**Background**

Wet benches and chemical delivery cabinets in chip plants carry acids, bases, solvents and ultrapure water in flared fluoropolymer tube. Builders and maintenance crews need a 90 degree union elbow that joins two such tubes and can be undone for service. We expect to sell 30,000 a year.

**Goals**

- Hold 12 bar at 25 C and 7 bar at 90 C. One retightening after the first hot run is acceptable.
- Pass 4 l/min of water with no more than 0.05 bar lost.
- Flush clean, with no closed pocket where chemical can stay.
- Seal by gloved hand or short spanner, without a torque wrench. After a pull of 1.8 N m the joint must still seal and pass its flow.
- Works cost of 8 euros or less, washed and bagged.

**Constraints**

- Tube: 3/8 in PFA or PTFE, 9.525 mm outside, 1.57 mm wall. Users keep their flaring mandrels, which shape the tube for a round seat 10 mm across with a 45 degree end slope and a 1.5 mm blend. In place, the flare is 12.3 to 12.7 mm outside and straight for 8 to 10 mm, with a wall of 1.3 to 1.4 mm on the slope.
- Thread: 5/8-20 UN, so that the nuts and caps in users' stores fit.
- Media: hydrofluoric, hydrochloric and sulphuric acid, peroxide, ammonia, ultrapure water. Wetted materials must suit SEMI F57.
- Room: 55 mm from corner centre to either end on a tube, and 30 mm thick.
- It hangs on its tubes, and can be steadied by a 2.5 mm cable tie of 80 N strength.
- We mould and machine plastics, weld sheet and pipe, and have a tool room and a cleanroom. Suppliers provide resin, rod, seals, springs, and turned or pressed metal parts.

The designer's answer:

## What the joint has to carry

I size for 15.5 bar and 2 N m, somewhat above the brief.

- **Blow-off:** 1.55 MPa over the 10 mm seat is 1.55 × π/4 × 10² = 122 N.
- **Clamping:** at 1 N m and a friction of 0.15, the thread and a seat of about 5.3 mm radius use up 2.54 mm of effective lever. The thrust is 1000 / 2.54, about 390 N, or three times the blow-off.
- **Flow:** 4 l/min through 6.35 mm runs at 2.1 m/s. With a loss factor of about 1.5 for the corner and both legs, that costs 1.5 × 0.022 = 0.033 bar. A 5 mm bore would allow a thicker nose, but it runs at 3.4 m/s and loses 0.086 bar, which fails.

The bore is therefore 6.35 mm at the corner and 6.5 mm at the tips, close to the tube's own 6.39 mm.

## One polymer for every chemical

| Material | Verdict |
|---|---|
| Polypropylene | Cheap, but hot peroxide and strong acid oxidise it |
| PVDF | Stiffer, but strong bases attack it |
| PTFE | Resists everything here, but cannot be injection moulded |
| PFA | Resists everything here and can be moulded: chosen |

PFA is dear and soft, with a yield of about 14 MPa. The cost aim rules out cutting the elbow from the solid. Its block would be 50.3 × 50.3 × 22.8 mm, or 124 g, while the whole moulded fitting weighs 56 g.

## Where the flare sits and what stops the nut

| Choice | Alternative | Why it loses |
|---|---|---|
| Tube wall pinched between a nose and a nut | Separate rubber ring | One more wetted material to survive acids, solvents and hot peroxide |
| Nose wholly ahead of the thread | Nose sunk in a ring slot inside the threaded shank | Shorter, but a 12.7 mm flare leaves only (14.3 − 12.7) / 2 = 0.8 mm under the thread, and the slot is hard to wipe |
| Collar that stops the nut | No stop | 2 N m would put about 790 N on the nose: 790 / 44.6 mm² = 18 MPa, over yield |
| Two straight bores meeting in a corner | Swept bend | Lower loss, but a curved core cannot be drawn straight out |

The 55 mm limit leaves room for the longer nose. The nut is 25.6 mm across, so its mouth has to start more than 12.8 mm from the corner to clear its neighbour. It lands at 14.5 mm, which leaves 2.7 mm between the edges of the two mouths. The threaded shank ends at 25.9 mm and the nose at 38.9 mm. A flare that is straight for 10 mm stops about 1 mm short of the shank.

## Half a millimetre to seal, half in reserve

The nut's seat has a half angle of 50 degrees against the flare's 45, so it bites first at the small end, then over a band. It is rounded by 0.8 mm into the tube bore and by 2.5 mm into the holding bore, so it presses no sharp edge into the tube.

Finger tight, the nut stands about 1.1 mm off the collar. At 1.27 mm a turn, 0.4 of a turn uses 0.51 mm and seats the joint. The remaining 0.6 mm is left for scatter and retightening. After that the collar takes the thrust that would otherwise crush the nose.

The thread's lead angle is 1.5 degrees. Even at a friction of 0.1 the friction angle is over 5 degrees, so the nut stays put without a lock. About seven turns engage. Under 1.1 kN they shear at 1100 / (π × 15.05 × 9.2 × 0.5), about 5 MPa.

## The corner and its web

The legs are 13.5 mm across, and a hollow ball closes the outer corner. If 2 N m on one nut is held at the other leg, that leg bends sideways at 2000 / 230 mm³ = 8.7 MPa, under yield. The inner corner of the mitre is sharp, and side loads from the tubes can bend it open, so a 5.5 mm web fills it from collar to collar.

The web also holds a 4.8 mm eye for the tie. The bridge outside the eye is 1.3 mm at its thinnest. At 80 N it shears on two planes at 80 / (2 × 1.3 × 5.5) = 5.6 MPa.

## Two moulds for three pieces

Both ends use the same nut, so one nut tool serves 60,000 pieces a year.

| Piece | Count | Material | Process | What it asks of the shape |
|---|---|---|---|---|
| Body | 1 | PFA | Injection moulding; halves part in the plane of the legs, with a core pin and a nose sleeve on each leg | 0.6 degree draft on web and eye; about 0.1 degree on nose and bore; no parting line on a nose |
| Nut | 2 | PFA | Injection moulding along its axis, with an unscrewing core | Grip grooves open at the mouth, to hold the nut while the core unscrews; pockets in the hexagon; 0.6 degree draft, but 0.3 degree in the tube bore |

More draft on the nose or the pins would thin the nose or choke the bore. The two pins meet on a 45 degree face in the corner. The body's gate goes on the outer corner, equally far from both seals.

Thick sections set the cycle, with cooling estimated at 50 to 55 s. Single-cavity tools still suffice: 90,000 shots × 55 s is about 1,400 hours of cooling a year. Hot PFA gives off hydrogen fluoride, so the tools are of nickel alloy.

The resin is virgin, unfilled and uncoloured. Nothing is bought in except resin and packaging.

## From mould to tube

1. Trim the gates, gauge the threads and inspect the nose tips.
2. Wash the body and both nuts in ultrapure water and dry them.
3. Screw the first nut on dry, then the second.
4. Bag and label in the cleanroom.

The user takes a nut off, slides it on the tube sleeve first, flares the tube and pushes the flare over the nose. The nut is run up finger tight, then turned 0.4 of a turn more.

## Check against the brief

| Target | Verdict |
|---|---|
| 12 bar at 25 C | Strength not shown: at 15.5 bar the nose barrel sees a hoop stress of 3.9 MPa at its bore, and the tube backs the thinner tip. Clamping at 1 N m adds 390 / 44.6 = 8.7 MPa of compression, which makes 12.6 of 14 MPa; lower friction and creep have to be worked out. Leakage to be tested |
| 7 bar at 90 C, one retightening | To be tested; creep decides it |
| 0.05 bar at 4 l/min | To be tested; 0.033 bar by sum, about 0.045 with both tips squeezed in by 0.9 mm |
| Flushes clean | No closed pocket: the only recess is a wedge about 0.5 mm wide at each tip, open to the flow. Rinsing out to be tested |
| Seals by hand or short spanner | To be tested; about 1 N m by sum |
| Seals and flows after 1.8 N m | To be tested once the stop is changed, see below |
| 55 mm to the end, 30 mm thick | Met: 49.1 mm finger tight, 48.6 mm seated; 25.6 mm thick |
| Tube, flare and thread | Met by size; fit on flared tube to be tested, and seat depth of users' stored nuts and caps to be checked |
| Chemicals, SEMI F57 | PFA suits the media; extractables to be tested |
| 80 N tie | Not shown: 5.6 MPa in the bridge is below a shear yield of 14 / √3 = 8.1 MPa when cool, but bending and heat are still to be added |
| 8 euros | Not costed: resin, press time, tools, washing and bagging need prices; served by moulding every piece, one nut for both ends and no separate seal |

Weak spots still open:

- **Little spare travel.** With every tolerance against it, a seated joint keeps only about 0.1 mm before the stop. A joint that weeps with its gap shut needs a new flare. More travel would squeeze the tip further, so closer tolerances on nose and nut seat must make room for the retightening.
- **The tip yields when overtightened.** At 2 N m the bore at the tip may narrow by an estimated 0.7 mm, or 0.9 mm with the most travel. The nose barrel then reaches about 14.7 MPa, slightly over yield. Those tolerances must also let the stop act earlier, to keep it below 14 MPa.
- **The stop beds in.** With no tube fitted, 2 N m at a friction of 0.1 puts 1000 N on a 62 mm² land, or 16 MPa. The land and the small fillet at the collar's root yield locally. Before release the land must grow to at least 1000 / 14, or 72 mm², and the fillet's stress be worked out.
- **The gap is only a guide.** Finger tight, it can be anything from 0.6 to 1.5 mm, so the fitter counts the turn.

design.py (build123d, millimetres) builds the pieces and their assembly, and ends with product, the parts list, where each made piece names the folder of its shop programs. Its other words: bodies: what moves as one, the first standing still; joints: a tree, each at 0 in the pose drawn; stops: copies that meet at the end of a range; order: each copy with the way it comes from, and how far; show: about six seconds of the product at work; stands: false if it is held, hung or bolted down; mounted: what a wall, door or bench holds; comes_out: pulls right out; part_of: the larger machine; yearly: how many are made in a year; spec: the ratings, loads, sizes and flows of such a product.

FILE: design.py
from math import ceil, radians, sqrt, tan

from build123d import *


DRAFT = 0.6  # on the nut, and on the body's web and eye
SLOPE = tan(radians(DRAFT))
ROOT_R = 0.5  # inside corners that carry the clamping load

# Each port takes a flared PFA tube, 3/8 in (9.525) x 1.57; flaring thins it, to 12.3 to 12.7 across on the nose
FLARE_WALL = 1.35  # on the flare's slope
# The gap from nut to collar shows the setting: seated at 0.6, which is left for scatter of pieces and tube, and for retightening.
DRAW_UP = 1.1  # that gap when finger tight

# Thread of body and nuts: 5/8-20 UN, as on 3/8 in PFA flare fittings
THREAD_D, PITCH = 15.875, 1.27
THREAD_LEAD = 0.8  # chamfer at its start

# Body: lengths run along a leg from the centre of the corner
LEG_D = 13.5
BORE_D, BORE_TIP_D = 6.35, 6.5  # at corner and tip: nearly straight, to meet the tube's bore with a full nose wall
COLLAR_D, COLLAR_AT, COLLAR_T = 22.8, 12.5, 2  # stops the nut, and takes the thrust that would crush the nose
COLLAR_RISE, NECK_R = 1.8, 1.5  # its back thickens toward the leg
STOP_D, SEAM = 19.6, 0.2  # the nut lands near the collar's root, and leaves a seam at its rim
NOSE_TIP, NOSE_L = 38.9, 13  # seat of a 3/8 in PFA flare, wholly ahead of the thread
NOSE_D, NOSE_END_D = 10, 9.95  # at root and blend: nearly straight, so that the flare slides home by hand
TIP_D, TIP_R = 7.5, 1.5  # small end and blend of the 45 degree tip
WEB_T, WEB_TO, HOLLOW_R = 5.5, 12.7, 1.2
EYE_D, EYE_AT = 4.8, 9.2
MITRE = Plane(origin=(0, 0, 0), z_dir=(1, 0, 1))

# Nut: lengths run from its mouth
NUT_D, NUT_L = 25.6, 33.5
SHOULDER_AT, SHOULDER_R = 22, 2
GROOVES, GROOVE_W, GROOVE_L, GROOVE_ROOT_D = 24, 1.8, 17, 23.8
HEX_AF, HEX_TOP = 21, 28.5  # for a 21 mm spanner
HEX_WALL, POCKET_DEPTH, POCKET_R = 1.4, 3, 0.4
SLEEVE_D = 13.3
GUIDE_D = 9.8  # slides and turns on a 3/8 in tube
NUT_THREAD_TO = 19.5  # runs on past the body's, to keep the wall even
HOLD_D, HOLD_LEAD = 12.9, 0.7  # holding bore, which just turns on the thickest flare
SEAT_D, SEAT_ANGLE = 9.9, 50  # small end and half angle of the cone that clamps and retains the flare's slope
SEAT_EDGE_R, SEAT_BLEND_R = 0.8, 2.5  # round it into the tube bore and the holding bore

HOME = COLLAR_AT + COLLAR_T
THREAD_FROM, THREAD_TO = HOME + ROOT_R, NOSE_TIP - NOSE_L
REACH = HOME + NUT_L
WIDEST_AT = SHOULDER_AT - SHOULDER_R
# Finger tight, the seat stands one flare wall off the nose's tip
SEAT_AT = NOSE_TIP + FLARE_WALL * sqrt(2) - (SEAT_D - TIP_D) / 2 - HOME - DRAW_UP

BAR, TORQUE = 15.5, 2  # rated bar, and most N m on a nut, which is seated at about 1
AXIS_Z = NUT_D / 2
NUT_OFF = 360 * ceil((THREAD_TO - HOME) / PITCH)  # degrees that take a nut clear of its thread


def make_body():
    neck, blend = (LEG_D / 2, COLLAR_AT - COLLAR_RISE), (NOSE_END_D / 2, NOSE_TIP - (NOSE_END_D - TIP_D) / 2)
    thread_root, nose_root = (THREAD_D / 2, HOME), (NOSE_D / 2, THREAD_TO)
    with BuildPart() as body:
        # One leg: neck, collar, threaded shank, nose and bore
        with BuildSketch(Plane.XZ) as leg:
            Polygon(
                (LEG_D / 2, 0),
                neck,
                (COLLAR_D / 2, COLLAR_AT),
                (COLLAR_D / 2, HOME - SEAM),
                (STOP_D / 2, HOME),
                thread_root,
                (THREAD_D / 2, THREAD_TO - THREAD_LEAD),
                (THREAD_D / 2 - THREAD_LEAD, THREAD_TO),
                nose_root,
                blend,
                (TIP_D / 2, NOSE_TIP),
                (BORE_TIP_D / 2, NOSE_TIP),
                (BORE_D / 2, 0),
                align=None,
            )
            for corner, radius in ((neck, NECK_R), (thread_root, ROOT_R), (nose_root, ROOT_R), (blend, TIP_R)):
                fillet(leg.vertices().sort_by_distance(corner)[0], radius)
        revolve(axis=Axis.Z)
        split(bisect_by=MITRE)
        mirror(about=MITRE)
        # A quarter of a hollow ball shuts the outer corner
        with BuildPart():
            with Locations(Rotation(0, 45, 180)):
                Sphere(LEG_D / 2)
                Sphere(BORE_D / 2, mode=Mode.SUBTRACT)
            split(bisect_by=Plane.XY, keep=Keep.BOTTOM)
            split(bisect_by=Plane.YZ)
        # Web from collar to collar in the inner corner, with its hollow edge
        with BuildSketch(Plane.XZ):
            with Locations((-EYE_AT, EYE_AT)):
                Rectangle(2 * (WEB_TO - EYE_AT), 2 * (WEB_TO - EYE_AT))
            with Locations((-WEB_TO, WEB_TO)):
                Circle(HOLLOW_R, mode=Mode.SUBTRACT)
        extrude(amount=WEB_T / 2, both=True, taper=DRAFT)
        # Eye for a cable tie, drafted from the parting to both sides
        with Locations([Location((-EYE_AT, 0, EYE_AT), (side, 0, 0)) for side in (90, -90)]):
            Cone(EYE_D / 2, EYE_D / 2 + SLOPE * WEB_T, WEB_T,
                 align=(Align.CENTER, Align.CENTER, Align.MIN), mode=Mode.SUBTRACT)
    return body.part


def make_nut_room():
    """The inside of the nut: countersink, thread, lead-in, holding bore, seat, tube bore."""
    seat_from = SEAT_AT - (HOLD_D - SEAT_D) / 2 / tan(radians(SEAT_ANGLE))
    hold_from = NUT_THREAD_TO + HOLD_LEAD
    thread_end, blend, edge = (THREAD_D / 2, NUT_THREAD_TO), (HOLD_D / 2, seat_from), (SEAT_D / 2, SEAT_AT)
    with BuildPart() as room:
        with BuildSketch(Plane.XZ) as section:
            Polygon(
                (0, 0),
                (THREAD_D / 2 + THREAD_LEAD, 0),
                (THREAD_D / 2, THREAD_LEAD),
                thread_end,
                (HOLD_D / 2 + HOLD_LEAD, NUT_THREAD_TO),
                (HOLD_D / 2 + SLOPE * (seat_from - hold_from), hold_from),
                blend,
                edge,
                (GUIDE_D / 2, NUT_L),
                (0, NUT_L),
                align=None,
            )
            for corner, radius in ((thread_end, ROOT_R), (blend, SEAT_BLEND_R), (edge, SEAT_EDGE_R)):
                fillet(section.vertices().sort_by_distance(corner)[0], radius)
        revolve(axis=Axis.Z)
    return room.part


def make_nut():
    room = make_nut_room()
    with BuildPart() as nut:
        # Barrel, with a round shoulder
        with BuildSketch(Plane.XZ):
            with BuildLine():
                side = Polyline(
                    (NUT_D / 2 - SHOULDER_R, SHOULDER_AT),
                    (0, SHOULDER_AT),
                    (0, 0),
                    (NUT_D / 2 - SLOPE * WIDEST_AT, 0),
                    (NUT_D / 2, WIDEST_AT),
                )
                RadiusArc(side @ 0, side @ 1, SHOULDER_R)
            make_face()
        revolve(axis=Axis.Z)
        # Grip grooves, open toward the mouth
        with BuildSketch():
            with PolarLocations(NUT_D / 2, GROOVES):
                Rectangle(2 * GROOVE_W, GROOVE_W)
            Circle(GROOVE_ROOT_D / 2, mode=Mode.SUBTRACT)
        extrude(amount=GROOVE_L, taper=DRAFT, mode=Mode.SUBTRACT)
        # Hexagon and sleeve
        with BuildSketch(Plane.XY.offset(WIDEST_AT)):
            RegularPolygon(HEX_AF / 2, 6, major_radius=False)
        extrude(amount=HEX_TOP - WIDEST_AT, taper=DRAFT)
        with BuildSketch(Plane.XY.offset(HEX_TOP)):
            Circle(SLEEVE_D / 2)
        extrude(amount=NUT_L - HEX_TOP, taper=DRAFT)
        # Six pockets, which leave a web to each corner
        with BuildSketch(Plane.XY.offset(HEX_TOP)) as pockets:
            RegularPolygon(HEX_AF / 2 - HEX_WALL, 6, major_radius=False)
            Circle(SLEEVE_D / 2, mode=Mode.SUBTRACT)
            with PolarLocations(HEX_AF / 2, 6):
                Rectangle(HEX_AF / 2, HEX_WALL, mode=Mode.SUBTRACT)
            fillet(pockets.vertices(), POCKET_R)
        extrude(amount=-POCKET_DEPTH, taper=DRAFT, mode=Mode.SUBTRACT)
        add(room, mode=Mode.SUBTRACT)
    return nut.part


def thread(male, start, end):
    return {"male": male, "d": THREAD_D, "pitch": PITCH, "from": start, "to": end}


BODY_THREADS = [thread(True, [0, 0, THREAD_FROM], [0, 0, THREAD_TO]),
                thread(True, [-THREAD_FROM, 0, 0], [-THREAD_TO, 0, 0])]
NUT_THREADS = [thread(False, [0, 0, THREAD_LEAD], [0, 0, NUT_THREAD_TO])]

if __name__ == "__main__":
    body, nut = make_body(), make_nut()
    assembly = Compound(children=[
        Location((0, 0, AXIS_Z)) * body,  # Body-1
        Location((0, 0, AXIS_Z + HOME)) * nut,  # Nut-1
        Location((-HOME, 0, AXIS_Z), (0, -90, 180)) * nut,  # Nut-2
    ])

product = {
    "name": "PFA flare union elbow for 3/8 in tube",
    "yearly": 30000,
    "pieces": {
        "Body": {"folder": "body", "material": "PFA", "finish": "#d6d7e0 plastic", "threads": BODY_THREADS},
        "Nut": {"folder": "nut", "material": "PFA", "finish": "#d6d7e0 plastic", "threads": NUT_THREADS},
    },
    "bodies": {"elbow": ["Body-1"], "upright nut": ["Nut-1"], "level nut": ["Nut-2"]},
    "joints": [  # 0 is home, as sold; in use the clamped flare holds a nut just off its collar and preloads its thread
        {"name": "upright", "type": "screw", "on": "elbow", "moves": "upright nut", "at": [0, 0, AXIS_Z + THREAD_TO],
         "axis": [0, 0, 1], "pitch": PITCH, "range": [0, NUT_OFF], "comes_out": True},
        {"name": "level", "type": "screw", "on": "elbow", "moves": "level nut", "at": [-THREAD_TO, 0, AXIS_Z],
         "axis": [-1, 0, 0], "pitch": PITCH, "range": [0, NUT_OFF], "comes_out": True},
    ],
    "stops": [{"joint": "upright", "at": 0, "between": ["Nut-1", "Body-1"]},
              {"joint": "level", "at": 0, "between": ["Nut-2", "Body-1"]}],
    "order": [{"put": ["Body-1"]},
              {"put": ["Nut-1"], "from": [0, 0, 1], "travel": NUT_L},
              {"put": ["Nut-2"], "from": [-1, 0, 0], "travel": NUT_L}],
    "show": [{"move": {"upright": NUT_OFF}, "seconds": 1.5}, {"move": {"level": NUT_OFF}, "seconds": 1.5},
             {"move": {"upright": 0}, "seconds": 1.5}, {"move": {"level": 0}, "seconds": 1.5}],
    "stands": False,
    "mounted": ["Body-1"],  # it hangs on its two tubes, or on a tie through the eye
    "part_of": "chemical line of a wet bench",
    "spec": {
        "size": [REACH + AXIS_Z, NUT_D, REACH + AXIS_Z],
        "grams": 56,
        "mates": [["Body-1", "flare 3/8", [0, 0, AXIS_Z + NOSE_TIP], [0, 0, 1]],
                  ["Body-1", "flare 3/8", [-NOSE_TIP, 0, AXIS_Z], [-1, 0, 0]],
                  ["Nut-1", "flare nut 3/8", [0, 0, AXIS_Z + REACH], [0, 0, 1]],
                  ["Nut-2", "flare nut 3/8", [-REACH, 0, AXIS_Z], [-1, 0, 0]]],
        "wetted": ["Body-1"],
        "meets": ["HF", "HCl", "H2SO4", "H2O2", "NH4OH", "ultrapure water"],
        "bar": BAR,
        "range_c": [-40, 175],
        "flows": [{"of": "water", "bar": BAR, "bore": BORE_D,
                   "in": [0, 0, AXIS_Z + NOSE_TIP - 1], "out": [1 - NOSE_TIP, 0, AXIS_Z]}],
        "loads": [{"in": "Body-1", "bar": BAR},
                  {"joint": "upright", "newton_metres": TORQUE}, {"joint": "level", "newton_metres": TORQUE}],
    },
}
